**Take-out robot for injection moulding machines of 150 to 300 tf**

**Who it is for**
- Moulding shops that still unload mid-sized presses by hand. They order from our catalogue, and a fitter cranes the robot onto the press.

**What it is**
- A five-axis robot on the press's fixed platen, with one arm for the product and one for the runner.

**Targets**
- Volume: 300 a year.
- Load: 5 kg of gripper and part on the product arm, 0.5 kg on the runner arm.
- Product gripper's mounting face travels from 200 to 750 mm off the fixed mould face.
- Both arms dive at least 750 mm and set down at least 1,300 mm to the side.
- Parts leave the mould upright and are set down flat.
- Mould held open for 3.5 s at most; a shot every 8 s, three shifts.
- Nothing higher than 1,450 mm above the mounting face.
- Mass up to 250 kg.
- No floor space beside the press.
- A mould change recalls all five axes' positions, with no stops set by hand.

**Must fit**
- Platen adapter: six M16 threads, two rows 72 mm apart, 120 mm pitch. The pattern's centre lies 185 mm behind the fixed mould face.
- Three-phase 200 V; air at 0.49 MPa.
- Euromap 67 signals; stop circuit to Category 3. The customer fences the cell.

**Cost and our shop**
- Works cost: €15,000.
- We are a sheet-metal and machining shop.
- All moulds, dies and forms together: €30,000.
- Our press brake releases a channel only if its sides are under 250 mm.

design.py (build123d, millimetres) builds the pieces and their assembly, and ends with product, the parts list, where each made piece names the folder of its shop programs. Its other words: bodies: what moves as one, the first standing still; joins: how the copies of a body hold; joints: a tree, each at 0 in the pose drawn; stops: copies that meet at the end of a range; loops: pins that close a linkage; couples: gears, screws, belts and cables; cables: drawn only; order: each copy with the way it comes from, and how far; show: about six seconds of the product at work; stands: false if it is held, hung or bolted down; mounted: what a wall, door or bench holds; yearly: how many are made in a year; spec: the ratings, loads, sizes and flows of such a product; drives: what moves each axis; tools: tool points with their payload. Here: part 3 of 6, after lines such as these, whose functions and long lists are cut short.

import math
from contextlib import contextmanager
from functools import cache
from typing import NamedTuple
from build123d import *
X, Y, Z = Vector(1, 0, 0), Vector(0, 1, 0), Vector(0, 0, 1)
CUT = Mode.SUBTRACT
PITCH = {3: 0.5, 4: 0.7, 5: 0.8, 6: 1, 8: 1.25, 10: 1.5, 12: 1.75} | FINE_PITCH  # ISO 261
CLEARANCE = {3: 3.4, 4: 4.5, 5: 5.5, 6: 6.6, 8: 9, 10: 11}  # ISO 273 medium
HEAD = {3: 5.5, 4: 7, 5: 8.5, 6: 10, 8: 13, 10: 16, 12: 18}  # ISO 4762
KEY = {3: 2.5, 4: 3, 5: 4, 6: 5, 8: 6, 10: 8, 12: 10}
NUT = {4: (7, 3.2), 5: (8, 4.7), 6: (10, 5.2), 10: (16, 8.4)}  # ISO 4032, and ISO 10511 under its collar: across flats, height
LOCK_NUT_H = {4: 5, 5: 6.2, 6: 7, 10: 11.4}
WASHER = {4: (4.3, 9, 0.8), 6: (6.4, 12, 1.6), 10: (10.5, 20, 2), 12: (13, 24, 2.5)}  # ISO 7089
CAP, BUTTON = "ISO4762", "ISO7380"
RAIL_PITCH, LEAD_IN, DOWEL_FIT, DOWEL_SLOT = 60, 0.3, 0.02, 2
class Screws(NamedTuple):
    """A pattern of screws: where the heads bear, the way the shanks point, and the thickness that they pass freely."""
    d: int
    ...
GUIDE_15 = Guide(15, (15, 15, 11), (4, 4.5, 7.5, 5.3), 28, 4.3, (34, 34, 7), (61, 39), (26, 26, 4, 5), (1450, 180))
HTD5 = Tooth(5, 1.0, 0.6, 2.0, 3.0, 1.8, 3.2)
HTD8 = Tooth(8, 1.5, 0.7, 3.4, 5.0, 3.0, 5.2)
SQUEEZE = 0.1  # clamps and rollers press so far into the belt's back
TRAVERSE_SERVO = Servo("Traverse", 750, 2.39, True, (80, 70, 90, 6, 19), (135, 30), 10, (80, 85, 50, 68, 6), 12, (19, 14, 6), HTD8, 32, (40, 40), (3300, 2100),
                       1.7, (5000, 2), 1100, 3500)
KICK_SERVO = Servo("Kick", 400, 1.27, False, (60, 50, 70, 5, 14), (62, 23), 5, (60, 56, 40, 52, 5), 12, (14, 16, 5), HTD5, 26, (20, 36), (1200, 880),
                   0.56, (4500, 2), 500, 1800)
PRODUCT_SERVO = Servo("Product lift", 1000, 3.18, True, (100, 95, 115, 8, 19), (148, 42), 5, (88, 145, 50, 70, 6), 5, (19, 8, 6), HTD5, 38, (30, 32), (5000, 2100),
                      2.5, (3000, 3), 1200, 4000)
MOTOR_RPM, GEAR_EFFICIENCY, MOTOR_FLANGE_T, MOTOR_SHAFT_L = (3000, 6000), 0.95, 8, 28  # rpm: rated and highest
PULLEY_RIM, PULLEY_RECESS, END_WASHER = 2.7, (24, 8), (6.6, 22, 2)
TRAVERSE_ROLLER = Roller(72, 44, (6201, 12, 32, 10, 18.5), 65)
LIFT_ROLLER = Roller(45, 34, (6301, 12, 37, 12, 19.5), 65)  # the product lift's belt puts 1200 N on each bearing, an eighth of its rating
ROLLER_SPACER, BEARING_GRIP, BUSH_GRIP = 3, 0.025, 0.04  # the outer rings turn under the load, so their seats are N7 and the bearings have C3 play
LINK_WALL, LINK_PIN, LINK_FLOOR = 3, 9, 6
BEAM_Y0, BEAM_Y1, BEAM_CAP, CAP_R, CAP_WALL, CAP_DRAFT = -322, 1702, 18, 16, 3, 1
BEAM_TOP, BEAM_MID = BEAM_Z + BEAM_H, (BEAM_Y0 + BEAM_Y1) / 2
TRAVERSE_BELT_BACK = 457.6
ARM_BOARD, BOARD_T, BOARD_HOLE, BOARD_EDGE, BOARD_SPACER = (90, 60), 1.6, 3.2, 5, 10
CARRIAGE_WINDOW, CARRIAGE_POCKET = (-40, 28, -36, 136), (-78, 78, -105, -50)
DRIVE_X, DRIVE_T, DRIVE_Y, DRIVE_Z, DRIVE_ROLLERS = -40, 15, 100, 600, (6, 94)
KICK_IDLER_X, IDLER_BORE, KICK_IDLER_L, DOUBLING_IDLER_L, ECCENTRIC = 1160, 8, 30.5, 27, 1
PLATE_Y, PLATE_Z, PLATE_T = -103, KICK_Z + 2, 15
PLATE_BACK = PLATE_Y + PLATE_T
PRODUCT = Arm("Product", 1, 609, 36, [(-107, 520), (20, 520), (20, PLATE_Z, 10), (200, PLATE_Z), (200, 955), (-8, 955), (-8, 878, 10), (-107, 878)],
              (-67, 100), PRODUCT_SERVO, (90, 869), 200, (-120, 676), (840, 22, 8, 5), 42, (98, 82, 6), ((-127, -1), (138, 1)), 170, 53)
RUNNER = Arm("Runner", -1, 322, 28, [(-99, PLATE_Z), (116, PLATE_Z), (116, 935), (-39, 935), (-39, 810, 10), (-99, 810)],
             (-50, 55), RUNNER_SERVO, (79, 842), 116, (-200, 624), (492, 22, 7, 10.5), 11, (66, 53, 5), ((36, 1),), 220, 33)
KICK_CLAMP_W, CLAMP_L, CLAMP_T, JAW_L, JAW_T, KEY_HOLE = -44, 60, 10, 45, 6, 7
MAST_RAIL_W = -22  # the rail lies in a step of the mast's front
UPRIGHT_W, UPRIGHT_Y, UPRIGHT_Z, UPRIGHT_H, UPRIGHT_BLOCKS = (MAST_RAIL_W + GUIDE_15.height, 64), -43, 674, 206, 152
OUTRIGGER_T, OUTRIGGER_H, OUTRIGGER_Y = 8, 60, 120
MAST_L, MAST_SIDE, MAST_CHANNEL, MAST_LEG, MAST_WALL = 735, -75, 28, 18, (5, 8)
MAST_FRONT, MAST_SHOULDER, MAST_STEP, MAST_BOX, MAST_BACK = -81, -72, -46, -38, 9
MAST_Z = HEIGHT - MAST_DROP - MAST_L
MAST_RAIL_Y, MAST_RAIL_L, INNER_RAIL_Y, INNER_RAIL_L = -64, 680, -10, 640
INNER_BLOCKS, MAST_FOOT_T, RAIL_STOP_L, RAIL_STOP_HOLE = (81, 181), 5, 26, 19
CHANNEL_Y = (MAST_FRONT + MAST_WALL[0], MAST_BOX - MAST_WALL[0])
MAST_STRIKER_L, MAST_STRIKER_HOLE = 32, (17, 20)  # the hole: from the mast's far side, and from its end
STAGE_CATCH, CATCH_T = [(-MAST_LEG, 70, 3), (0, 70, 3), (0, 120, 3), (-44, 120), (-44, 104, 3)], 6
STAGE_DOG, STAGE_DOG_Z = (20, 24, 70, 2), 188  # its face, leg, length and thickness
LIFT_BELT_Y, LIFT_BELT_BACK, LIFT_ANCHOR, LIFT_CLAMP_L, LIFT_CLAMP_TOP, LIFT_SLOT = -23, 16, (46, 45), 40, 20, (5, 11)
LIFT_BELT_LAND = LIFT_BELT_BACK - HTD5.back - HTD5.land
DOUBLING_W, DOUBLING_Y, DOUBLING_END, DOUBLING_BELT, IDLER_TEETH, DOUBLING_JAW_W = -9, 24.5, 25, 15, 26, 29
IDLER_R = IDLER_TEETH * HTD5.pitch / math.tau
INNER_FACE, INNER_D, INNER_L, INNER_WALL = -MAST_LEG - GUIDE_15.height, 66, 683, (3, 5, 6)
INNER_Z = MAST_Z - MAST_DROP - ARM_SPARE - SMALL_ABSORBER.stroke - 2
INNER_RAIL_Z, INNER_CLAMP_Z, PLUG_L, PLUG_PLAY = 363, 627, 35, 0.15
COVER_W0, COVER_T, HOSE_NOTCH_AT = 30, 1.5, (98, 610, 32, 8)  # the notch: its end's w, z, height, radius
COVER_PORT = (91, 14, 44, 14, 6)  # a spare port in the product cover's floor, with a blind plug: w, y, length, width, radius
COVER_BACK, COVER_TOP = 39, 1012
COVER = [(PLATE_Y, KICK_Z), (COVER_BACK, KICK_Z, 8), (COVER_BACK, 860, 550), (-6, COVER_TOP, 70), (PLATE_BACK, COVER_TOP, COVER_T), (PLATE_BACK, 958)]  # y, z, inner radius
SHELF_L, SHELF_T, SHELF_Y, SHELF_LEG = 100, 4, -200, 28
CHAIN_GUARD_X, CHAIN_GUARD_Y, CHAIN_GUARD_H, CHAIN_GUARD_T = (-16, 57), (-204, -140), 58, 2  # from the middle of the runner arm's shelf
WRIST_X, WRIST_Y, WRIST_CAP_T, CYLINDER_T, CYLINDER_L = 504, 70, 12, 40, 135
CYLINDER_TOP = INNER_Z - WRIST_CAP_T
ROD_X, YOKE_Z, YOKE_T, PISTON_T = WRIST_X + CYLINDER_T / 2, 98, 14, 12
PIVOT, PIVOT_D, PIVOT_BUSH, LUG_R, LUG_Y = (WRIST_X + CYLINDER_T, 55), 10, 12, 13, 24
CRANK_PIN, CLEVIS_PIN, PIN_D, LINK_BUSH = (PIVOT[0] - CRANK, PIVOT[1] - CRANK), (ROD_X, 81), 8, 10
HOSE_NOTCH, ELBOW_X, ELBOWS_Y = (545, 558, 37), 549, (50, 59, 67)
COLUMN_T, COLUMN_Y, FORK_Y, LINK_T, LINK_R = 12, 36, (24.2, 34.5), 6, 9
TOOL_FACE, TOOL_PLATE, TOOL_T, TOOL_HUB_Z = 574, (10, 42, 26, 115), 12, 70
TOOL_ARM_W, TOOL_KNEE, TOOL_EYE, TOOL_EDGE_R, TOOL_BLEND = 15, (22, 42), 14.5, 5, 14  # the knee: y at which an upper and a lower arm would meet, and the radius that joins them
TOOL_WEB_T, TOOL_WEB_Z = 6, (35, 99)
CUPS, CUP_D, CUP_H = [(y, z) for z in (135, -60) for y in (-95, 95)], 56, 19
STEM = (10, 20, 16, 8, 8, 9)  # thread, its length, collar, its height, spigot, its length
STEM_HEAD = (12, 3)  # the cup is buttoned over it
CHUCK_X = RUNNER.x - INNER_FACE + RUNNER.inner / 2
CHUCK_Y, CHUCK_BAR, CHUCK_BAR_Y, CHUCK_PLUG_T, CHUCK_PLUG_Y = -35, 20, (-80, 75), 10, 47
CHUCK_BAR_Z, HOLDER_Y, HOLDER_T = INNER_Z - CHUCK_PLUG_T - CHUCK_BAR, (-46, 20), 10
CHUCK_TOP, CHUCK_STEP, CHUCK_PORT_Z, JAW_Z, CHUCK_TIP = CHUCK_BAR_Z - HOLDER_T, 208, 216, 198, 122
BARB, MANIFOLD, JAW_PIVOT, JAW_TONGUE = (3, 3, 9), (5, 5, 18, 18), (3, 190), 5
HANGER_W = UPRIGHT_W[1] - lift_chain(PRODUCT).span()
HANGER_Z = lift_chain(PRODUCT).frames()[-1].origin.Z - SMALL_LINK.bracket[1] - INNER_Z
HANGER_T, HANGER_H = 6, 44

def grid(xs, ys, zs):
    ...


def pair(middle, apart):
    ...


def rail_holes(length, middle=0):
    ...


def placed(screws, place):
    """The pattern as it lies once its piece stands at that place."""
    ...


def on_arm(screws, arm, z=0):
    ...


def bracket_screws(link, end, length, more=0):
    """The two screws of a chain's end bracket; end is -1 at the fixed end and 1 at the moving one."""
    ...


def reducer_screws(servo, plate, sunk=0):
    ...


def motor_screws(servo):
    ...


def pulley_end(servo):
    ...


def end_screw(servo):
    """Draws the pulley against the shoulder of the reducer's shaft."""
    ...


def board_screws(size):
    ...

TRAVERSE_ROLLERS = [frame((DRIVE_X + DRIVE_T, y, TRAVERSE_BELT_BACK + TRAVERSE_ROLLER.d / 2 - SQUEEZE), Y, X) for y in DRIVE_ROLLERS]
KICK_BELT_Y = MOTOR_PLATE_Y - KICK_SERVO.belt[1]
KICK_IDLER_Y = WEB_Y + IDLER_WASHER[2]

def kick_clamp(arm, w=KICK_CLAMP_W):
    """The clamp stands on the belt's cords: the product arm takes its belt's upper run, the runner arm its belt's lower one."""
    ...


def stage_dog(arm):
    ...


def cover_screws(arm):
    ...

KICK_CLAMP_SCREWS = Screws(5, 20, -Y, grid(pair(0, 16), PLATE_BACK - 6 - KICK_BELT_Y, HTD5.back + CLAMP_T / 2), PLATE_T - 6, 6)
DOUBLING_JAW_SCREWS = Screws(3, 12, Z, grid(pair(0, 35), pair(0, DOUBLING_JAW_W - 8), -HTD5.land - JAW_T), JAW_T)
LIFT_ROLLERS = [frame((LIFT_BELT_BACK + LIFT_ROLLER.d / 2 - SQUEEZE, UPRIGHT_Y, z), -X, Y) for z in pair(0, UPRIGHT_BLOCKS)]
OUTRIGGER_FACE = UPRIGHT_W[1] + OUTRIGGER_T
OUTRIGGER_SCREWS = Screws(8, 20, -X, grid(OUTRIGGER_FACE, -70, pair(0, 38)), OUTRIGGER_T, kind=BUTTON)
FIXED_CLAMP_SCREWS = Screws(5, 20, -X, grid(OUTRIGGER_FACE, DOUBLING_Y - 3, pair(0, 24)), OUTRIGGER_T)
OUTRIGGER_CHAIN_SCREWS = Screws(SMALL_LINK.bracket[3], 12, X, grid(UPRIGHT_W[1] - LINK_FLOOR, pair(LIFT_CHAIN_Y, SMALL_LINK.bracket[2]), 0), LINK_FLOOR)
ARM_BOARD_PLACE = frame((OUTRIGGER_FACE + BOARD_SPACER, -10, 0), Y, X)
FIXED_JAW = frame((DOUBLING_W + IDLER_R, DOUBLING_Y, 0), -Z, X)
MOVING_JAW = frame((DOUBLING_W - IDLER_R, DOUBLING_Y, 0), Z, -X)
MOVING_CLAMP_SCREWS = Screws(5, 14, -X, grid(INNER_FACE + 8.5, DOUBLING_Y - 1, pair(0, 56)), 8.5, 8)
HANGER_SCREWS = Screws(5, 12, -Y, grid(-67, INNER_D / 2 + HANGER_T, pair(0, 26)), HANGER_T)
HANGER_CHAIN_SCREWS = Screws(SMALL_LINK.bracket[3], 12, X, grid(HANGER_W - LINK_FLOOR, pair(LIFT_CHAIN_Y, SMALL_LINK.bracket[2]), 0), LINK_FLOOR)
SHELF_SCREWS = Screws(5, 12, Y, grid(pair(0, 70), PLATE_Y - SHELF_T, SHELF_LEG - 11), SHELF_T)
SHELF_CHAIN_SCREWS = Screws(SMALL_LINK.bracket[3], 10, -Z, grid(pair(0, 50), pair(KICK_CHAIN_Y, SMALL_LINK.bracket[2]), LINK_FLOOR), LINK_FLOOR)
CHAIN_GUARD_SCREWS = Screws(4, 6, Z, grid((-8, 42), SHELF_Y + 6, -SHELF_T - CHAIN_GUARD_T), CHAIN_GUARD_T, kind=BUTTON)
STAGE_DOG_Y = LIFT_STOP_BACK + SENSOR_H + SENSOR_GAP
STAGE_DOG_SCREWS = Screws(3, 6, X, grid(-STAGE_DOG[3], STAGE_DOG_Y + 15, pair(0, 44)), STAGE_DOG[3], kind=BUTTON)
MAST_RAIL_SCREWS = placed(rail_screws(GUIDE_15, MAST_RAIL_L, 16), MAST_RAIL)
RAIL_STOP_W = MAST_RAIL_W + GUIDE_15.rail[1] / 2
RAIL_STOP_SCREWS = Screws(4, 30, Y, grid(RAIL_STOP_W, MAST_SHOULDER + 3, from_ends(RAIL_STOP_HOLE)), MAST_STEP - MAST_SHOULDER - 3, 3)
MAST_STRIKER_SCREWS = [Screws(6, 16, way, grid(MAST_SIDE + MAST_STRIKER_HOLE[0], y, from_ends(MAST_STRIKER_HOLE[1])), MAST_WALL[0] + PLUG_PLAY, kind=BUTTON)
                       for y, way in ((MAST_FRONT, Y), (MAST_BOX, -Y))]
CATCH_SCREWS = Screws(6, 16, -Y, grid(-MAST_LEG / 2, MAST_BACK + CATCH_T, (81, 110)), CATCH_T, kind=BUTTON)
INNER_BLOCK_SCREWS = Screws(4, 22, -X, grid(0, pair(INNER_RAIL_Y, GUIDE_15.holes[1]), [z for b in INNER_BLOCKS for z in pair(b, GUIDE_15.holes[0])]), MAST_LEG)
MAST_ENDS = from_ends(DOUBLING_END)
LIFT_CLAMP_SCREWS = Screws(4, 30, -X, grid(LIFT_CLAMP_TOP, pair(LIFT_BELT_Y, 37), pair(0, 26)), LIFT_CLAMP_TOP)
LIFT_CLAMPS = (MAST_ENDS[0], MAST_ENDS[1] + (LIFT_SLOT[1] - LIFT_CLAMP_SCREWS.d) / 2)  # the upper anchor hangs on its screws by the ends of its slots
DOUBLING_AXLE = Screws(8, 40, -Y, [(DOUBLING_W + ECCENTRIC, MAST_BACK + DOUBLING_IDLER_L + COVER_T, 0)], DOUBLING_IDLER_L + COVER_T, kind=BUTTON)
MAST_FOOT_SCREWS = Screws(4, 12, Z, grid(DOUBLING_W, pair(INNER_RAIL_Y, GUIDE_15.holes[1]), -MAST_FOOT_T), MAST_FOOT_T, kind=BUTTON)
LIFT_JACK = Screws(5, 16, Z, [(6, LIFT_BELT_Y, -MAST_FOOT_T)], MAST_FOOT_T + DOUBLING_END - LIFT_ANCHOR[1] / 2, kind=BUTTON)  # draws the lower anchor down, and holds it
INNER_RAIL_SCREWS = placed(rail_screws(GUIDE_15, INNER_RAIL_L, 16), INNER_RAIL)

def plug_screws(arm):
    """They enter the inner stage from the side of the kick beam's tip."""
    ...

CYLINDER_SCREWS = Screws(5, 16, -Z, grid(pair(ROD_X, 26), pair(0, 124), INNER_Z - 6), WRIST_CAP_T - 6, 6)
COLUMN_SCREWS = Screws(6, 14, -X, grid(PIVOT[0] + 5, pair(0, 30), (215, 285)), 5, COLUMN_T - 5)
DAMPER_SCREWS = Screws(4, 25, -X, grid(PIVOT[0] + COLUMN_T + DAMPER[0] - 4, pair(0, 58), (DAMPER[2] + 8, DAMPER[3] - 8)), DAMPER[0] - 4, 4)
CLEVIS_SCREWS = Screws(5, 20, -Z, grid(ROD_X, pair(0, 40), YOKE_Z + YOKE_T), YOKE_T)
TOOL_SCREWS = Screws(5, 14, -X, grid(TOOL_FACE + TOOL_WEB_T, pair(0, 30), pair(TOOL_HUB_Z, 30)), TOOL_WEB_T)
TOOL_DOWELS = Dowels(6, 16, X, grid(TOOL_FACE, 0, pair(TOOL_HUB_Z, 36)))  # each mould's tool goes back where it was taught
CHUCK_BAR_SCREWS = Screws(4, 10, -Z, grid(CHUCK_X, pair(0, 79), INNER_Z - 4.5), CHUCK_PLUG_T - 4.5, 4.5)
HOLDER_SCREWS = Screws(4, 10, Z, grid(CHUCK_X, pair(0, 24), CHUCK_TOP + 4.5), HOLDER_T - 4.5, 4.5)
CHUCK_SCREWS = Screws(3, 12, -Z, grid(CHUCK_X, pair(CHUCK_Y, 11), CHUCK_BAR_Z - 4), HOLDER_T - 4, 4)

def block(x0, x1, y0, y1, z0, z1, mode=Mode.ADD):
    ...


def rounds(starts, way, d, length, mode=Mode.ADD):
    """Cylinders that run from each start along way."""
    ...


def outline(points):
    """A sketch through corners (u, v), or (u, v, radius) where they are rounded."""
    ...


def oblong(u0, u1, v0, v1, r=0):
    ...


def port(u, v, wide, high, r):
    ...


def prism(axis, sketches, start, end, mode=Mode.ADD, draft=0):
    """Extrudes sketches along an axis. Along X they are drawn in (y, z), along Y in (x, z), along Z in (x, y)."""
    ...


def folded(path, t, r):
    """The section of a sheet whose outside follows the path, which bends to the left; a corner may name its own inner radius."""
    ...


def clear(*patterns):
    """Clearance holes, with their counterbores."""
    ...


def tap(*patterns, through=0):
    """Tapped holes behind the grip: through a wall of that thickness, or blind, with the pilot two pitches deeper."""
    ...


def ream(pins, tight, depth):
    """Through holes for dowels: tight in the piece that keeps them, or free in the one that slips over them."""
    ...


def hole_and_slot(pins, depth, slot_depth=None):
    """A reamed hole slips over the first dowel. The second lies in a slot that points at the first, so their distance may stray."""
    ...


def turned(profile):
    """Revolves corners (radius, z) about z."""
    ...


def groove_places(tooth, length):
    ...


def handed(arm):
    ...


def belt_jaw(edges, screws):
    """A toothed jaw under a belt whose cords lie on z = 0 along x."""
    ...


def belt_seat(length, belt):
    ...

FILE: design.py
def make_outrigger():
    """Reaches behind the mast, to the doubling belt's fixed clamp and the foot of the lift chain."""
    with BuildPart() as outrigger:
        prism(X, oblong(PLATE_BACK + 2, OUTRIGGER_Y, *pair(0, OUTRIGGER_H), 4), UPRIGHT_W[1], OUTRIGGER_FACE)
        clear(OUTRIGGER_SCREWS, FIXED_CLAMP_SCREWS)
        tap(OUTRIGGER_CHAIN_SCREWS, placed(board_screws(ARM_BOARD), ARM_BOARD_PLACE), through=OUTRIGGER_T)
    return outrigger.part


def make_doubling_jaw():
    return belt_jaw(pair(0, DOUBLING_JAW_W), DOUBLING_JAW_SCREWS)


def make_fixed_clamp():
    with BuildPart() as clamp:
        block(*pair(0, JAW_L), *pair(0, DOUBLING_JAW_W), -HTD5.land, UPRIGHT_W[1] - DOUBLING_W - IDLER_R)
        belt_seat(JAW_L, DOUBLING_BELT)
        tap(DOUBLING_JAW_SCREWS, placed(FIXED_CLAMP_SCREWS, FIXED_JAW.inverse()))
    return clamp.part


def make_moving_clamp():
    with BuildPart() as clamp:
        block(*pair(0, 70), *pair(0, DOUBLING_JAW_W), -HTD5.land, DOUBLING_W - IDLER_R - INNER_FACE)
        belt_seat(70, DOUBLING_BELT)
        tap(DOUBLING_JAW_SCREWS)
        clear(placed(MOVING_CLAMP_SCREWS, MOVING_JAW.inverse()))
    return clamp.part


def mast_section(arm):
    """In front of the inner stage lie a channel for the shock absorbers and a box that carries the rail; a ribbed leg stands beside the stage."""
    (thin, face), web, edge, rib = MAST_WALL, MAST_SIDE + MAST_CHANNEL, MAST_SIDE + arm.rib, INNER_RAIL_Y - GUIDE_15.holes[1] / 2
    front = [(MAST_SIDE, MAST_FRONT), (edge, MAST_FRONT)] + [(edge, MAST_SHOULDER), (MAST_RAIL_W, MAST_SHOULDER)] * (edge < MAST_RAIL_W)
    leg = [(MAST_RAIL_W, MAST_STEP), (0, MAST_STEP), (0, MAST_BACK), (-MAST_LEG, MAST_BACK), (-MAST_LEG, -9), (-face, -9),
           (-face, rib + 5), (-MAST_LEG, rib + 5), (-MAST_LEG, rib - 5), (-face, rib - 5), (-face, MAST_BOX)]
    channel = [(MAST_SIDE, MAST_BOX), (MAST_SIDE, CHANNEL_Y[1]), (web, CHANNEL_Y[1]), (web, CHANNEL_Y[0]), (MAST_SIDE, CHANNEL_Y[0])]
    return outline(front + leg + channel), oblong(web + thin, MAST_RAIL_W - face, front[-1][1] + thin, CHANNEL_Y[1])

def mast(arm):
    outside, hollow = mast_section(arm)
    keys = [(w, MAST_FRONT, z - MAST_Z + arm.service) for w, _, z in placed(KICK_CLAMP_SCREWS, kick_clamp(arm)).heads]
    with BuildPart() as bar:
        prism(Z, outside, 0, MAST_L)
        prism(Z, hollow, 0, MAST_L, CUT)
        rounds(keys, Y, KEY_HOLE, MAST_BOX - MAST_FRONT, CUT)
        clear(INNER_BLOCK_SCREWS, *MAST_STRIKER_SCREWS)
        tap(MAST_RAIL_SCREWS, through=MAST_WALL[1])
        tap(RAIL_STOP_SCREWS, through=MAST_BOX - MAST_STEP)
        tap(MAST_FOOT_SCREWS, CATCH_SCREWS, *[placed(DOUBLING_AXLE, Pos(0, 0, z)) for z in MAST_ENDS], *[placed(LIFT_CLAMP_SCREWS, Pos(0, 0, z)) for z in LIFT_CLAMPS])
        handed(arm)
    return bar.part


def make_product_mast():
    return mast(PRODUCT)


def make_runner_mast():
    return mast(RUNNER)


def make_mast_striker():
    """It lies flush in each end of the mast's channel, screwed through both flanges, and meets the lift's shock absorber."""
    (across, z), t = MAST_STRIKER_HOLE, CHANNEL_Y[1] - CHANNEL_Y[0] - 2 * PLUG_PLAY
    with BuildPart() as striker:
        block(0, MAST_CHANNEL - PLUG_PLAY, *pair(0, t), 0, MAST_STRIKER_L)
        tap(Screws(MAST_STRIKER_SCREWS[0].d, t, Y, [(across, -t / 2, z)], 0), through=t)
    return striker.part


def make_rail_stop():
    """At each end of the mast's rail, it keeps the guide blocks on while the telescope is carried and hung in."""
    with BuildPart() as end:
        block(*pair(0, GUIDE_15.rail[1]), MAST_SHOULDER, MAST_STEP, 0, RAIL_STOP_L)
        clear(placed(RAIL_STOP_SCREWS, Pos(-RAIL_STOP_W, 0, 0)))
    return end.part


def make_stage_catch():
    """Should the doubling belt fail, the moving clamp lands on it, and the inner stage stays on its rail."""
    with BuildPart() as catch:
        prism(Y, outline(STAGE_CATCH), *pair(0, CATCH_T))
        clear(placed(CATCH_SCREWS, Pos(0, -MAST_BACK - CATCH_T / 2, 0)))
    return catch.part


def make_stage_dog():
    """The arm-up sensor sees it while the inner stage itself is within 30 of the top."""
    face, leg, long, t = STAGE_DOG
    with BuildPart() as dog:
        prism(Z, folded([(-face, STAGE_DOG_Y), (0, STAGE_DOG_Y), (0, STAGE_DOG_Y + leg)], t, t), *pair(0, long))
        clear(STAGE_DOG_SCREWS)
    return dog.part


def make_lift_anchor():
    """The lower one is drawn along its slots, under its clamp, until the belt has its tension."""
    across, long = pair(LIFT_BELT_Y, LIFT_ANCHOR[0]), LIFT_ANCHOR[1]
    with BuildPart() as anchor:
        block(0, LIFT_BELT_LAND, *across, *pair(0, long))
        for z in groove_places(HTD5, long):
            block(LIFT_BELT_LAND - HTD5.depth - 0.2, LIFT_BELT_LAND, *across, *pair(z, HTD5.groove), CUT)
        prism(X, [port(y, z, *LIFT_SLOT, LIFT_SLOT[0] / 2) for _, y, z in LIFT_CLAMP_SCREWS.heads], 0, LIFT_BELT_LAND, CUT)
        w, y, z = LIFT_JACK.heads[0]
        tap(*[LIFT_JACK._replace(length=LIFT_JACK.length + 2, way=Z * up, heads=[(w, y, up * (z - DOUBLING_END))]) for up in (-1, 1)])
    return anchor.part


def make_lift_clamp():
    with BuildPart() as clamp:
        block(LIFT_BELT_LAND, LIFT_CLAMP_TOP, *pair(LIFT_BELT_Y, LIFT_ANCHOR[0]), *pair(0, LIFT_CLAMP_L))
        block(LIFT_BELT_LAND, LIFT_BELT_BACK - SQUEEZE, *pair(LIFT_BELT_Y, PRODUCT_SERVO.belt[0] + 1), *pair(0, LIFT_CLAMP_L), CUT)
        clear(LIFT_CLAMP_SCREWS)
    return clamp.part


def make_pulley_guard():
    back = MAST_BACK + DOUBLING_IDLER_L + COVER_T
    with BuildPart() as guard:
        prism(Z, folded([(18.5, 2), (18.5, back), (-34, back)], COVER_T, COVER_T), -DOUBLING_END, DOUBLING_END)
        clear(DOUBLING_AXLE)
    return guard.part


def make_mast_foot():
    with BuildPart() as foot:
        prism(Z, oblong(-MAST_LEG, LIFT_CLAMP_TOP + 3, -48, 40, 3), -MAST_FOOT_T / 2, MAST_FOOT_T / 2)
        clear(*[placed(screws, Pos(0, 0, MAST_FOOT_T / 2)) for screws in (MAST_FOOT_SCREWS, LIFT_JACK)])
    return foot.part


def inner_section(arm):
    thin, back, face = INNER_WALL
    return ((INNER_FACE - arm.inner, INNER_FACE, -INNER_D / 2, INNER_D / 2), (INNER_FACE - arm.inner + thin, INNER_FACE - face, thin - INNER_D / 2, INNER_D / 2 - back))


def inner_stage(arm):
    outside, hollow = inner_section(arm)
    with BuildPart() as tube:
        prism(Z, oblong(*outside), 0, INNER_L)
        prism(Z, oblong(*hollow), 0, INNER_L, CUT)
        clear(plug_screws(arm))
        tap(INNER_RAIL_SCREWS, placed(MOVING_CLAMP_SCREWS, Pos(0, 0, INNER_CLAMP_Z)), through=INNER_WALL[2])
        tap(placed(HANGER_SCREWS, Pos(0, 0, HANGER_Z)), through=INNER_WALL[1])
        tap(placed(STAGE_DOG_SCREWS, stage_dog(arm)), through=INNER_WALL[0])
        handed(arm)
    return tube.part


def make_product_stage():
    return inner_stage(PRODUCT)


def make_runner_stage():
    return inner_stage(RUNNER)


def make_chain_hanger():
    back = INNER_D / 2
    with BuildPart() as hanger:
        prism(Z, outline([(-74, back), (HANGER_W + HANGER_T, back), (HANGER_W + HANGER_T, OUTRIGGER_Y), (HANGER_W, OUTRIGGER_Y), (HANGER_W, back + HANGER_T), (-74, back + HANGER_T)]), *pair(0, HANGER_H))
        clear(HANGER_SCREWS)
        tap(HANGER_CHAIN_SCREWS, through=HANGER_T)
    return hanger.part


def make_chain_shelf():
    with BuildPart() as shelf:
        prism(X, folded([(SHELF_Y, -SHELF_T), (PLATE_Y, -SHELF_T), (PLATE_Y, SHELF_LEG - SHELF_T)], SHELF_T, SHELF_T), *pair(0, SHELF_L))
        clear(SHELF_SCREWS)
        tap(SHELF_CHAIN_SCREWS, CHAIN_GUARD_SCREWS, through=SHELF_T)
    return shelf.part


def make_chain_guard():
    """Covers the moving end of the runner arm's chain."""
    (front, back), bottom = CHAIN_GUARD_Y, -SHELF_T - CHAIN_GUARD_T
    with BuildPart() as guard:
        prism(X, folded([(back, bottom + CHAIN_GUARD_H), (front, bottom + CHAIN_GUARD_H), (front, bottom), (front + 17, bottom)], CHAIN_GUARD_T, CHAIN_GUARD_T), *CHAIN_GUARD_X)
        clear(CHAIN_GUARD_SCREWS)
    return guard.part


def arm_cover(arm):
    """Its rolled top curves over the lift's pulley; its floor passes under the plate, flush with the kick beam's underside."""
    with BuildPart() as cover:
        prism(X, folded(COVER, COVER_T, COVER_T), COVER_W0, arm.cover)
        prism(Y, oblong(0, OUTRIGGER_FACE + 3, *pair(UPRIGHT_Z, OUTRIGGER_H + 6), 3), COVER_BACK - COVER_T, COVER_BACK, CUT)
        end, z, high, r = HOSE_NOTCH_AT
        prism(Y, oblong(0, end, *pair(z, high), r), COVER_BACK - COVER_T, COVER_BACK, CUT)  # the hoses leave here for the lift chain, and the cover slides off them
        if arm is PRODUCT:
            prism(Z, port(*COVER_PORT), COVER[0][1], COVER[0][1] + COVER_T, CUT)
        handed(arm)
    return cover.part


def make_product_cover():
    return arm_cover(PRODUCT)


def make_runner_cover():
    return arm_cover(RUNNER)


def make_cover_side():
    corners = [(y, z, r + COVER_T) for y, z, r in COVER[1:5]]
    with BuildPart() as side:
        prism(X, outline([(PLATE_Y, COVER[0][1]), *corners, (PLATE_BACK, 935), (PLATE_Y, 935)]), -COVER_T / 2, COVER_T / 2)
        clear(placed(cover_screws(PRODUCT), Pos(-PRODUCT.cover - COVER_T / 2, 0, 0)))
    return side.part


# ================================================================ wrist, tool and chuck

def plug(arm):
    """The spigot that stands in the foot of an inner stage."""
    w0, w1, y0, y1 = inner_section(arm)[1]
    xs = sorted(arm.x + arm.hand * w for w in (w0 + PLUG_PLAY, w1 - PLUG_PLAY))
    prism(Z, oblong(*xs, y0 + PLUG_PLAY, y1 - PLUG_PLAY, 2), INNER_Z, INNER_Z + PLUG_L)
    chamfer(faces().sort_by(Axis.Z)[-1].edges(), LEAD_IN)
    tap(on_arm(plug_screws(arm), arm, INNER_Z))


def make_wrist_cap():
    x0, x1, y = HOSE_NOTCH
    with BuildPart() as cap:
        prism(Z, outline([(WRIST_X, -WRIST_Y), (PIVOT[0], -WRIST_Y), (TOOL_FACE, -45), (TOOL_FACE, 45), (PIVOT[0], WRIST_Y), (WRIST_X, WRIST_Y)]), CYLINDER_TOP, INNER_Z)
        prism(Z, oblong(x0, x1, y, 2 * WRIST_Y, (x1 - x0) / 2), CYLINDER_TOP, INNER_Z, CUT)
        plug(PRODUCT)
        clear(CYLINDER_SCREWS)
    return cap.part


def make_wrist_column():
    x, z = PIVOT
    with BuildPart() as column:
        side = [(LUG_Y, z - LUG_R), (LUG_Y, 130, 20), (COLUMN_Y, 142), (COLUMN_Y, CYLINDER_TOP)]
        prism(X, outline(side + [(-y, *rest) for y, *rest in side[::-1]]), x, x + COLUMN_T)
        block(x - LUG_R, x, -LUG_Y, LUG_Y, z - LUG_R, z + LUG_R)
        rounds([(x, -LUG_Y, z)], Y, PIVOT_BUSH, 2 * LUG_Y, CUT)
        clear(COLUMN_SCREWS)
        tap(DAMPER_SCREWS, through=COLUMN_T)
    return column.part


def make_tool_bracket():
    (x, z), (t, half, bottom, top) = CRANK_PIN, TOOL_PLATE
    with BuildPart() as bracket:
        prism(X, outline([(-half, bottom), (half, bottom), (half, top - 12), (half - 22, top), (22 - half, top), (-half, top - 12)]), TOOL_FACE - t, TOOL_FACE)
        for side in (-1, 1):
            block(x - LINK_R, TOOL_FACE - t, side * FORK_Y[0], side * FORK_Y[1], bottom, PIVOT[1] + LUG_R)
        rounds([(PIVOT[0], -half, PIVOT[1])], Y, PIVOT_D, 2 * half, CUT)
        rounds([(x, -half, z)], Y, LINK_BUSH, 2 * half, CUT)
        tap(TOOL_SCREWS, through=t)
        ream(TOOL_DOWELS, True, t)
    return bracket.part


def make_clevis():
    x, z = CLEVIS_PIN
    with BuildPart() as clevis:
        block(x - LINK_R, x + LINK_R, -FORK_Y[1], FORK_Y[1], z - LINK_R, YOKE_Z)
        rounds([(x, -FORK_Y[1], z)], Y, LINK_BUSH, 2 * FORK_Y[1], CUT)
        tap(CLEVIS_SCREWS)
    return clevis.part


def make_wrist_link():
    apart = CLEVIS_PIN[1] - CRANK_PIN[1]
    with BuildPart() as link:
        prism(Z, oblong(-LINK_R, apart + LINK_R, -LINK_R, LINK_R, LINK_R), 0, LINK_T)
        rounds(grid((0, apart), 0, 0), Z, PIN_D, LINK_T, CUT)
    return link.part


def clip_pin(d, between, groove):
    """A pin with a DIN 6799 groove at each end; the fit's clearance comes off the pin."""
    (root, wide), r = groove, d / 2 - 0.02
    end = [(r, between / 2), (root / 2, between / 2), (root / 2, between / 2 + wide), (r, between / 2 + wide), (r, between / 2 + wide + 1.5), (r - 0.5, between / 2 + wide + 2), (0, between / 2 + wide + 2)]
    with BuildPart() as pin:
        turned([(radius, -z) for radius, z in end[::-1]] + end)
    return pin.part


PIVOT_GRIP, PIVOT_GROOVE = 2 * FORK_Y[1] + 0.2, (8, 1.05)
LINK_GRIP, LINK_GROOVE = 2 * (FORK_Y[1] + LINK_T) + 0.6, (6, 0.75)


def make_pivot_pin():
    return clip_pin(PIVOT_D, PIVOT_GRIP, PIVOT_GROOVE)


def make_link_pin():
    return clip_pin(PIN_D, LINK_GRIP, LINK_GROOVE)


def tool_outline(web):
    """Two bows, each from an upper cup's eye past the hub to a lower one's; the web joins them."""
    knee, bend = TOOL_KNEE
    with BuildSketch() as bows:
        upper, lower = (Vector(at) for at in CUPS if at[0] > 0)
        with BuildLine():
            FilletPolyline(upper, (knee, TOOL_HUB_Z), lower, radius=bend)
            offset(amount=TOOL_ARM_W / 2)
        make_face()
        with Locations(upper, lower):
            Circle(TOOL_EYE)
        fillet([v for v in vertices() if v.X < upper.X + TOOL_EYE / 2 and any(math.isclose((Vector(v) - eye).length, TOOL_EYE, abs_tol=0.01) for eye in (upper, lower))], TOOL_BLEND)
        mirror(about=Plane.YZ)
        if web:
            waist = bows.sketch_local & oblong(-upper.X, upper.X, *TOOL_WEB_Z)
            inner = [(min(abs(v.X) for v in waist.vertices() if math.isclose(v.Y, z)) + 1, z) for z in TOOL_WEB_Z]
            add(outline(inner + [(-y, z) for y, z in inner[::-1]]))
            fillet([v for v in vertices() if any(math.isclose(v.Y, z) for z in TOOL_WEB_Z)], TOOL_BLEND)
    return Plane.YZ.offset(TOOL_FACE) * bows.sketch_local


def tool_layer(web, edge):
    """The frame's back with the web, or the bows' fronts; edge is the radius round its outer face."""
    with BuildPart() as layer:
        extrude(Pos(0 if web else TOOL_WEB_T, 0, 0) * tool_outline(web), TOOL_WEB_T if web else TOOL_T - TOOL_WEB_T, dir=X)
        if edge:
            fillet(edges().group_by(Axis.X)[0 if web else -1], edge)
    return layer.part


def make_tool_frame(edge=TOOL_EDGE_R):
    with BuildPart() as cross:
        add([tool_layer(True, edge), tool_layer(False, edge)])
        rounds([(TOOL_FACE, y, z) for y, z in CUPS], X, CLEARANCE[STEM[0]], TOOL_T, CUT)
        clear(TOOL_SCREWS)
        hole_and_slot(TOOL_DOWELS, TOOL_WEB_T)
        rounds([(TOOL_FACE, 0, TOOL_HUB_Z)], X, MANIFOLD[0], TOOL_WEB_T, CUT)  # M5 for the manifold
    return cross.part


def make_cup_stem():
    """Its collar is a hexagon, so that the barb's gasket seals on a flat."""
    (thread, long, collar, high, spigot, tip), (head, thick) = STEM, STEM_HEAD
    with BuildPart() as stem:
        turned([(0, -long), (thread / 2 - 1, -long), (thread / 2, 1 - long), (thread / 2, -3), (thread / 2 - 1.2, -3), (thread / 2 - 1.2, 0),
                (spigot / 2, high), (spigot / 2, high + tip - thick), (head / 2, high + tip - thick), (head / 2, high + tip - 2), (head / 2 - 2, high + tip), (0, high + tip)])
        hexagon(collar, 0, high)
        rounds([(0, 0, high + tip)], -Z, 3, high + tip, CUT)
        rounds([(0, collar / 2, high / 2)], -Y, BARB[0] - PITCH[BARB[0]], collar / 2, CUT)
        rounds([(0, collar / 2, high / 2)], -Y, BARB[0], 4, CUT)  # M3 for the hose barb
    return stem.part


def make_chuck_plug():
    with BuildPart() as foot:
        block(*pair(CHUCK_X, RUNNER.inner), -CHUCK_PLUG_Y, CHUCK_PLUG_Y, INNER_Z - CHUCK_PLUG_T, INNER_Z)
        plug(RUNNER)
        clear(CHUCK_BAR_SCREWS)
    return foot.part


def chuck_bar_section():
    """A 20 x 20 profile with slots of 6. Bar and chuck are set along their slot nuts to meet the sprue."""
    side = [(10, -10), (10, -3), (8.2, -3), (8.2, -5.5), (6.6, -5.5), (4, -2.9), (4, 2.9), (6.6, 5.5), (8.2, 5.5), (8.2, 3), (10, 3)]
    return [(u * c - v * s, u * s + v * c) for c, s in ((1, 0), (0, 1), (-1, 0), (0, -1)) for u, v in side]


def make_chuck_bar():
    with BuildPart() as bar:
        prism(Y, outline([(CHUCK_X + u, CHUCK_BAR_Z + CHUCK_BAR / 2 + v) for u, v in chuck_bar_section()]), *CHUCK_BAR_Y)
    return bar.part


def make_chuck_holder():
    with BuildPart() as holder:
        block(*pair(CHUCK_X, CHUCK_BAR), *HOLDER_Y, CHUCK_TOP, CHUCK_BAR_Z)
        clear(HOLDER_SCREWS, CHUCK_SCREWS)
    return holder.part


# ================================================================ belts

class Belt:
    """A toothed belt in a plane. Wheels are (u, v, radius of the cords): positive where the teeth lie on them, negative where the back does, 0 for an end."""

    def __init__(self, tooth, wheels, tooth_at=None):
        self.tooth, self.wheels, self.closed = tooth, wheels, bool(wheels[0][2])
        self.runs, heading = [], None  # each run: its start, heading, length and radius
        legs = list(zip(wheels, wheels[1:] + wheels[:1] * self.closed))
        for (u0, v0, r0), (u1, v1, r1) in legs + legs[:1] * self.closed:
            apart = math.hypot(u1 - u0, v1 - v0)
            ahead = math.atan2(v1 - v0, u1 - u0) - math.asin((r1 - r0) / apart)
            if heading is not None:
                wrap = (math.copysign(1, r0) * (ahead - heading)) % math.tau
                self.runs.append((Vector(u0, v0) - self.left(heading) * r0, heading, wrap * abs(r0), r0))
            self.runs.append((Vector(u0, v0) - self.left(ahead) * r0, ahead, math.sqrt(apart ** 2 - (r1 - r0) ** 2), 0))
            heading = ahead
        self.runs = self.runs[:-1] if self.closed else self.runs
        self.starts = [sum(run[2] for run in self.runs[:k]) for k in range(len(self.runs) + 1)]
        self.length = self.starts[-1]
        first = (Vector(tooth_at) - self.runs[0][0]).length % tooth.pitch if tooth_at else tooth.pitch / 2
        self.teeth = [first + k * tooth.pitch for k in range(round(self.length / tooth.pitch) if self.closed else int(self.length / tooth.pitch + 0.01))]

    @staticmethod
    def left(heading):
        return Vector(-math.sin(heading), math.cos(heading))

    def point(self, s, inward):
        s = s % self.length if self.closed else s
        k = max(k for k, start in enumerate(self.starts[:-1]) if start <= s + 1e-9)
        (at, heading, _, r), s = self.runs[k], s - self.starts[k]
        if r:
            return at + self.left(heading) * r + self.left(heading + s / r) * (inward - r)
        return at + Vector(math.cos(heading), math.sin(heading)) * s + self.left(heading) * inward

    def groove(self, wheel):
        """The direction from a wheel's centre to a tooth that lies in it."""
        k = 2 * ((wheel - 1) % len(self.wheels)) + 1
        s = min(self.teeth, key=lambda s: abs(s - self.starts[k] - self.runs[k][2] / 2))
        return (self.point(s, 0) - Vector(self.wheels[wheel][:2])).normalized()

    def sketch(self):
        t = self.tooth
        flanks = ((-t.root / 2, t.land), (-t.tip / 2, t.land + t.depth), (t.tip / 2, t.land + t.depth), (t.root / 2, t.land))
        inside = [self.point(s + along, inward) for s in self.teeth for along, inward in flanks]
        back = []
        for start, (_, _, length, r) in zip(self.starts, self.runs):
            a, m, b = (self.point(start + length * f, -t.back) for f in (0, 0.5, 1))
            back.append(Edge.make_three_point_arc(a, m, b) if r else Edge.make_line(a, b))
        if self.closed:
            return Face(Wire(back), [Wire.make_polygon(inside)])
        rim = [self.point(0, -t.back), self.point(0, t.land), *inside, self.point(self.length, t.land), self.point(self.length, -t.back)]
        return Face(Wire(back + [Edge.make_line(a, b) for a, b in zip(rim, rim[1:])]))


def pitch_radius(servo):
    return servo.teeth * servo.tooth.pitch / math.tau


def omega(servo, roller, rollers, pulley):
    """The loop that two rollers lift out of a fixed belt and lay round the pulley."""
    r, along = roller.d / 2 + servo.tooth.back, (Vector(rollers[1]) - Vector(rollers[0])).normalized()
    ends = [Vector(at) + Z.cross(along) * r + along * side for at, side in zip(rollers, (-1, 1))]
    return Belt(servo.tooth, [(ends[0].X, ends[0].Y, 0), (*rollers[0], -r), (*pulley, pitch_radius(servo)), (*rollers[1], -r), (ends[1].X, ends[1].Y, 0)])


def bight(loop):
    """How much more belt a loop takes than the straight line between its ends."""
    return loop.length - math.dist(loop.wheels[0][:2], loop.wheels[-1][:2])


TRAVERSE_LOOP = omega(TRAVERSE_SERVO, TRAVERSE_ROLLER, [tuple(p.position)[1:] for p in TRAVERSE_ROLLERS[::-1]], (DRIVE_Y, DRIVE_Z))
DOUBLING = Belt(HTD5, [(0, z, IDLER_R) for z in MAST_ENDS], (IDLER_R, UPRIGHT_Z - MAST_Z))


def lift_loop(arm):
    return omega(arm.servo, LIFT_ROLLER, [(p.position.X, UPRIGHT_Z + p.position.Z) for p in LIFT_ROLLERS], arm.pulley)


def kick_belt(arm):
    x, z = arm.kick_pulley
    wheels = [(KICK_IDLER_X, z, IDLER_R), (x, z, IDLER_R)][::arm.hand]
    return Belt(HTD5, wheels, (arm.x + arm.hand * KICK_CLAMP_W, z + arm.hand * IDLER_R))


def make_traverse_belt():
    cords = TRAVERSE_BELT_BACK - HTD8.back
    with BuildPart() as belt:
        prism(X, Belt(HTD8, [(BEAM_Y1, cords, 0), (BEAM_Y0, cords, 0)]).sketch(), *pair(0, TRAVERSE_SERVO.belt[0]))
    return belt.part


# An omega drive has one open belt, clamped at both ends. It is drawn in two parts, its straight line and the bight that travels along it
def make_traverse_loop():
    width = pair(0, TRAVERSE_SERVO.belt[0])
    with BuildPart() as loop:
        prism(X, TRAVERSE_LOOP.sketch(), *width)
        block(*width, *CARRIAGE_WINDOW[2:], BEAM_TOP, TRAVERSE_BELT_BACK, CUT)
    return loop.part


def make_lift_belt():
    cords, half = LIFT_BELT_BACK - HTD5.back, (MAST_L - HTD5.pitch) / 2
    with BuildPart() as belt:
        prism(Y, Belt(HTD5, [(cords, -half, 0), (cords, half, 0)]).sketch(), *pair(LIFT_BELT_Y, PRODUCT_SERVO.belt[0]))
    return belt.part


def make_lift_loop(arm):
    width = pair(LIFT_BELT_Y, arm.servo.belt[0])
    with BuildPart() as loop:
        prism(Y, lift_loop(arm).sketch(), *width)
        block(0, LIFT_BELT_BACK, *width, *pair(UPRIGHT_Z, UPRIGHT_H), CUT)
        handed(arm)
    return loop.part


def make_kick_belt(arm):
    with BuildPart() as belt:
        prism(Y, kick_belt(arm).sketch(), *pair(KICK_BELT_Y, KICK_SERVO.belt[0]))
    return belt.part


def make_doubling_belt():
    with BuildPart() as belt:
        prism(Y, DOUBLING.sketch(), *pair(0, DOUBLING_BELT))
    return belt.part


def toothed_wheel(tooth, teeth, z0, z1):
    """A pulley's teeth between its two flanges; one groove lies along x."""
    r = teeth * tooth.pitch / math.tau
    top, floor = r - tooth.land, r - tooth.land - tooth.depth - 0.2

    def at(k, along, radius):
        angle = (k * tooth.pitch + along) / r
        return radius * math.cos(angle), radius * math.sin(angle)
    edges, wide, narrow = [], tooth.groove / 2, tooth.tip / 2 + 0.1
    for k in range(teeth):
        groove = [at(k, -wide, top), at(k, -narrow, floor), at(k, narrow, floor), at(k, wide, top)]
        edges += [Edge.make_line(a, b) for a, b in zip(groove, groove[1:])]
        edges.append(Edge.make_three_point_arc(groove[-1], at(k + 0.5, 0, top), at(k + 1, -wide, top)))
    prism(Z, Face(Wire(edges)), z0, z1)
    rounds([(0, 0, z0 - 1), (0, 0, z1)], Z, 2 * (r + PULLEY_RIM), 1)


def keyed(d, key, z0, z1, play=0, mode=Mode.ADD):
    """A shaft with its DIN 6885 key, or the bore and keyway for it."""
    rounds([(0, 0, z0)], Z, d - play, z1 - z0, mode)
    block(0, d / 2 + 0.4 * key - 5 * play, *pair(0, key - play), z0 + 100 * play, z1 - 100 * play, mode)


def make_pulley(servo):
    (d, shoulder, key), end = servo.shaft, pulley_end(servo)
    with BuildPart() as pulley:
        toothed_wheel(servo.tooth, servo.teeth, *pair(servo.belt[1], servo.belt[0] + 1))
        rounds([(0, 0, shoulder)], Z, d + 12, end - shoulder)
        keyed(d, key, shoulder, end, mode=CUT)
        rounds([(0, 0, end)], -Z, *PULLEY_RECESS, CUT)
    return pulley.part


def make_idler(length, middle, belt):
    with BuildPart() as wheel:
        toothed_wheel(HTD5, IDLER_TEETH, *pair(middle, belt + 1))
        rounds([(0, 0, 0)], Z, 22.1, length, CUT)
        rounds([(0, 0, middle - belt / 2 - 1.5), (0, 0, middle + belt / 2)], Z, 26.1, 1.5, CUT)
    return wheel.part


def make_idler_hub(length, middle, belt, eccentric=0):
    """The idler's sleeve with its two sealed ball bearings. An eccentric one is turned by its hexagon to tension the belt."""
    with BuildPart() as hub:
        rounds([(0, 0, 0)], Z, 16, length)
        if eccentric:
            hexagon(17, 0, middle - belt / 2 - 2)
        rounds([(0, 0, middle - belt / 2 - 1)], Z, 22, belt + 2)
        rounds([(0, 0, middle - belt / 2 - 1.5), (0, 0, middle + belt / 2 + 0.05)], Z, 26, 1.45)
        rounds([(eccentric, 0, 0)], Z, IDLER_BORE + 0.2, length, CUT)
    return hub.part


KICK_IDLER = (KICK_IDLER_L, KICK_BELT_Y - KICK_IDLER_Y, KICK_SERVO.belt[0])
DOUBLING_IDLER = (DOUBLING_IDLER_L, DOUBLING_Y - MAST_BACK, DOUBLING_BELT)


# ================================================================ servo motors and reducers, about the reducer's mounting face

def threads(*patterns):
    """The tapped holes of a bought unit."""
    return [{"male": False, "d": s.d, "pitch": PITCH[s.d], "from": list(Vector(h) + s.way * s.grip), "to": list(Vector(h) + s.way * (s.length + 1.5 * PITCH[s.d]))} for s in patterns for h in s.heads]


def male(d, length, pitch=None):
    return [{"male": True, "d": d, "pitch": pitch or PITCH[d], "from": [0, 0, 0], "to": [0, 0, -length]}]


def case_screws(servo):
    return reducer_screws(servo, 0)._replace(length=12)


def make_reducer_case(servo):
    (d, length, pilot, *_), (square, seat, *_) = servo.case, servo.flange
    with BuildPart() as case:
        turned([(0, -length), (d / 2, -length), (d / 2, -0.5), (d / 2 - 0.5, 0), (pilot / 2 - 0.02, 0), (pilot / 2 - 0.02, servo.nose - 0.5), (pilot / 2 - 0.5, servo.nose), (0, servo.nose)])
        prism(Z, oblong(*pair(0, square), *pair(0, square), 3), -length, 18 - length)
        rounds([(0, 0, -length)], Z, seat, 4, CUT)
        rounds([(0, 0, -length)], Z, servo.flange[4] + 8.1, 8, CUT)
        rounds([(0, 0, 8 - length)], Z, pilot - 7.9, length - 12, CUT)
        rounds([(0, 0, -4)], Z, servo.shaft[0] + 6.1, servo.nose + 4, CUT)
        tap(case_screws(servo), motor_screws(servo))
    return case.part


def make_reducer_input(servo):
    """The sun shaft with its keyed hub."""
    start, shaft = 8.1 - servo.case[1], servo.flange[4]
    with BuildPart() as sun:
        rounds([(0, 0, start)], Z, servo.case[2] - 8, 24)
        keyed(shaft, servo.shaft[2], start, MOTOR_SHAFT_L + 1 - servo.case[1], mode=CUT)
    return sun.part


def make_reducer_output(servo):
    """The planet carrier with the keyed shaft."""
    (d, shoulder, key), start = servo.shaft, 32.2 - servo.case[1]
    with BuildPart() as carrier:
        rounds([(0, 0, start)], Z, servo.case[2] - 8, -4.1 - start)
        rounds([(0, 0, start)], Z, d + 6, shoulder - start)
        keyed(d, key, shoulder, pulley_end(servo) - PULLEY_RECESS[1] - 0.5, 0.02)
        tap(end_screw(servo))
    return carrier.part


def motor_plugs(servo):
    """The mouth of the power plug and of the encoder plug, each with the way that it faces."""
    back, out = -servo.case[1] - servo.motor[0], servo.flange[0] / 2
    if servo is PRODUCT_SERVO:
        return (Vector(out + 24, 0, back + 68), Z), (Vector(out + 48, 0, back + 16), Z)
    return (Vector(out + 13, 0, back + 25), X), (Vector(out + 4, 0, back - 13), X)

def make_motor(servo):
    (square, pilot, circle, screw, shaft), front = servo.flange, -servo.case[1]
    back, half, notch = front - servo.motor[0], square / 2, circle / math.sqrt(8) - HEAD[screw] / 2 - 1
    tail, side = back - servo.motor[1], [(half, -notch), (half, notch), (notch, notch, 3)]
    if servo is PRODUCT_SERVO:
        side[1:1] = [p for v in range(-24, 25, 12) for p in ((half, v - 3), (half - 4, v - 3), (half - 4, v + 3), (half, v + 3))]
    (power, _), (encoder, _) = motor_plugs(servo)
    with BuildPart() as motor:
        prism(Z, oblong(-half, half, -half, half, 3), front - MOTOR_FLANGE_T, front)
        rounds([(0, 0, front)], Z, pilot - 0.04, 3)
        prism(Z, outline([(u * c - v * s, u * s + v * c, *r) for c, s in ((1, 0), (0, 1), (-1, 0), (0, -1)) for u, v, *r in side]), back, front - MOTOR_FLANGE_T)
        turned([(0, tail), (half - 10, tail), (half - 8, tail + 2), (half - 8, back), (0, back)])
        if servo is PRODUCT_SERVO:
            with Locations((0, 0, (tail + back) / 2 + 1)), PolarLocations(half - 7, 28):
                Box(6, 4, servo.motor[1] - 2)
            for mouth, root, d in ((power, back + 30, 36), (encoder, tail + 20, 30)):
                rounds([(half - 12, 0, root)], X, d - 6, mouth.X - half + 12)
                with Locations((mouth.X, 0, root)):
                    Sphere(d / 2 - 1)
                rounds([mouth], -Z, d - 4, mouth.Z - root)
                rounds([mouth - Z * 4], -Z, d, 12)
        else:
            block(half - 2, power.X, -9, 9, *pair(power.Z, 26))
            block(half - 12, encoder.X, -8, 8, *pair(encoder.Z, 16))
        rounds([(0, 0, back + 10)], Z, square / 2 + 1, servo.motor[0] - 24, CUT)
        rounds([(0, 0, back - 6)], Z, shaft + 0.1, servo.motor[0] + 10, CUT)
        clear(motor_screws(servo))
    return motor.part


def make_rotor(servo):
    (square, *_, shaft), front = servo.flange, -servo.case[1]
    back = front - servo.motor[0]
    with BuildPart() as rotor:
        rounds([(0, 0, back - 5.9)], Z, shaft, servo.motor[0] + 12)
        rounds([(0, 0, back + 10.1)], Z, square / 2, servo.motor[0] - 24.2)
        keyed(shaft, servo.shaft[2], front + 6, front + MOTOR_SHAFT_L, 0.02)
    return rotor.part


# ================================================================ guides, bearings and fasteners

def rail_section(guide, grow=0):
    wide, high, waist = guide.rail
    side = [(wide / 2, 0), (wide / 2, 0.3 * high), (waist / 2, 0.45 * high), (waist / 2, 0.6 * high), (wide / 2, 0.75 * high), (wide / 2, high - 1), (wide / 2 - 1, high)]
    side = [(u + grow, v + grow * (v > 0.7 * high)) for u, v in side]
    return outline(side + [(-u, v) for u, v in side[::-1]])


def block_screws(guide):
    along, across, d, depth = guide.holes
    return Screws(d, depth - 1.5 * PITCH[d], -Z, grid(pair(0, along), pair(0, across), guide.height), 0)


def make_rail(guide, length):
    with BuildPart() as rail:
        prism(X, rail_section(guide), *pair(0, length))
        tops = grid(rail_holes(length), 0, guide.rail[1])
        rounds(tops, -Z, guide.hole[1], guide.rail[1], CUT)
        rounds(tops, -Z, *guide.hole[2:], CUT)
    return rail.part


def make_block(guide):
    (flange, body, t), (over, steel) = guide.width, guide.length
    with BuildPart() as carriage:
        block(*pair(0, over), *pair(0, body - 1), guide.gap, guide.height - 0.5)
        block(*pair(0, steel), *pair(0, body), guide.gap, guide.height)
        block(*pair(0, steel), *pair(0, flange), guide.height - t, guide.height)
        prism(X, rail_section(guide, 0.04), *pair(0, over), CUT)
        rounds(block_screws(guide).heads, -Z, guide.holes[2], guide.holes[3] + 1, CUT)
    return carriage.part


def ring(bore, outside, high):
    with BuildPart() as sleeve:
        turned([(bore / 2, 0), (outside / 2, 0), (outside / 2, high), (bore / 2, high)])
    return sleeve.part


def make_inner_ring(kind):
    _, bore, _, wide, race = kind.bearing
    return ring(bore, race, wide)


def make_outer_ring(kind):
    _, _, outside, wide, race = kind.bearing
    return ring(race + 0.1, outside, wide)


def spacer_lengths(kind):
    """What lies between the washer and the first inner ring, between the rings, and under the screw's head."""
    return {"Shim": ROLLER_SPACER - WASHER[kind.bearing[1]][2], "Sleeve": kind.width - 2 * kind.bearing[3], "Spacer": ROLLER_SPACER}


def make_roller_spacer(kind, which):
    return ring(kind.bearing[1] + 0.1, kind.bearing[4] - 0.2, spacer_lengths(kind)[which])


def hexagon(across, z0, z1, mode=Mode.ADD):
    corners = [math.radians(60 * k) for k in range(6)]
    prism(Z, outline([(across / math.sqrt(3) * math.cos(a), across / math.sqrt(3) * math.sin(a)) for a in corners]), z0, z1, mode)


def make_screw(kind, d, length):
    shank = [(0, -length), (0.38 * d, -length), (d / 2, 0.12 * d - length), (d / 2, 0)]
    with BuildPart() as screw:
        if kind == CAP:
            turned(shank + [(HEAD[d] / 2, 0), (HEAD[d] / 2, 0.9 * d), (HEAD[d] / 2 - 0.1 * d, d), (0, d)])
            hexagon(KEY[d], 0.45 * d, d, CUT)
        else:
            r, high = {6: 5.25, 8: 7}.get(d, 0.95 * d), 0.55 * d
            turned(shank + [(r, 0), (r, 0.15 * high), (0.9 * r, 0.45 * high), (0.7 * r, 0.75 * high), (0.4 * r, high), (0, high)])
            hexagon(KEY.get(d - 1 - (d > 6), 2), 0.4 * high, high, CUT)
    return screw.part


def make_dowel(pins):
    r, long = pins.d / 2, pins.length
    with BuildPart() as dowel:
        turned([(0, 0), (r - LEAD_IN, 0), (r, 1), (r, long - 1), (r - LEAD_IN, long), (0, long)])
    return dowel.part


def make_nut(d, across, high):
    with BuildPart() as nut:
        hexagon(across, 0, high)
        rounds([(0, 0, 0)], Z, d, high, CUT)
    return nut.part


def make_lock_nut(d):
    across, high = NUT[d]
    with BuildPart() as nut:
        hexagon(across, 0, high)
        turned([(0, high), (0.47 * across, high), (0.4 * across, LOCK_NUT_H[d]), (0, LOCK_NUT_H[d])])
        rounds([(0, 0, 0)], Z, d, high + d, CUT)
    return nut.part


SLOT_NUT = (4, 10, 0.3, 5.4)  # thread, length, and its two faces under the profile's


def make_slot_nut():
    """z runs from the profile's face into its slot."""
    d, long, near, far = SLOT_NUT
    side = [(2.9, near), (2.9, 1.8), (5.3, 1.8), (5.3, 3.3), (3.2, far)]
    with BuildPart() as nut:
        prism(Y, outline(side + [(-u, v) for u, v in side[::-1]]), *pair(0, long))
        rounds([(0, 0, 0)], Z, d, far, CUT)
    return nut.part


def make_clip(groove, outside, t):
    with BuildPart() as clip:
        rounds([(0, 0, 0)], Z, outside, t)
        rounds([(0, 0, 0)], Z, groove, t, CUT)
        prism(Z, outline([(0, -0.42 * groove), (groove / 2, -0.42 * groove), (outside / 2, -0.5 * groove), (outside / 2, 0.5 * groove), (groove / 2, 0.42 * groove), (0, 0.42 * groove)]), 0, t, CUT)
    return clip.part


def make_absorber(size):
    r, rod, cap, neck = size.thread / 2, size.thread / 6, size.cap[0] / 2, size.body + size.stroke
    with BuildPart() as absorber:
        turned([(0, 0), (r - 1, 0), (r, 1), (r, size.body - 1), (r - 1, size.body), (rod, size.body), (rod, neck), (cap, neck), (cap, size.length, 1), (0, size.length)])
        for side in (-1, 1):
            block(-r, r, side * r, side * (r - 1), size.body - 10, size.body, CUT)  # spanner flats
    return absorber.part


# ================================================================ energy chains; x runs from a link's tail pin to its head pin

def link_plates(link, at, outer, x0, x1):
    """A pair of side plates that end round the pin at x = `at`: outer ones with a bore, inner ones with a stub."""
    r, face = link.height / 2, link.width / 2 - (0 if outer else LINK_WALL + 0.1)
    for side in (-1, 1):
        block(x0, x1, side * face, side * (face - LINK_WALL), -r, r)
        rounds([(at, side * face, 0)], Y * -side, link.height, LINK_WALL)
        rounds([(at, side * face, 0)], Y * (-side if outer else side), LINK_PIN + 0.1 * outer, LINK_WALL, CUT if outer else Mode.ADD)


def make_link(link):
    r, p, half = link.height / 2, link.pitch, link.width / 2
    free = math.sqrt((r + 0.3) ** 2 - (r - LINK_WALL) ** 2)
    horn = (r + 0.3) * math.sin(math.radians(link.limit + 1) - math.acos(r / (r + 0.3)))  # it ends the bend
    with BuildPart() as piece:
        link_plates(link, 0, True, 0, p - horn)
        link_plates(link, p, False, horn, p)
        for side in (-1, 1):
            rounds([(p, side * half, 0)], Y * -side, link.height + 0.6, LINK_WALL, CUT)
            rounds([(0, side * (half - LINK_WALL), 0)], Y * -side, link.height + 0.6, LINK_WALL + 0.2, CUT)
            rounds([(p, side * (half - LINK_WALL - 0.1), 0)], Y * side, LINK_PIN, LINK_WALL)
            block(free, p - free, -half, half, side * r, side * (r - LINK_WALL))
        inside = half - 2 * LINK_WALL - 0.3
        block(0.36 * r, p - 0.36 * r, -inside, inside, r - LINK_WALL, r)
        block(1, p - 1, -inside, inside, -r, LINK_WALL - r)
    return piece.part


def make_chain_end(link, end):
    """The bracket at the fixed end (-1) or the moving end (1)."""
    r, long, half = link.height / 2, link.bracket[0], link.width / 2 - (LINK_WALL + 0.1) * (end < 0)
    with BuildPart() as bracket:
        link_plates(link, 0, end > 0, end * (r + 14), 0)
        block(end * long, end * (r + 2), -half, half, -link.seat, LINK_FLOOR - link.seat)
        clear(bracket_screws(link, end, 0))
    return bracket.part
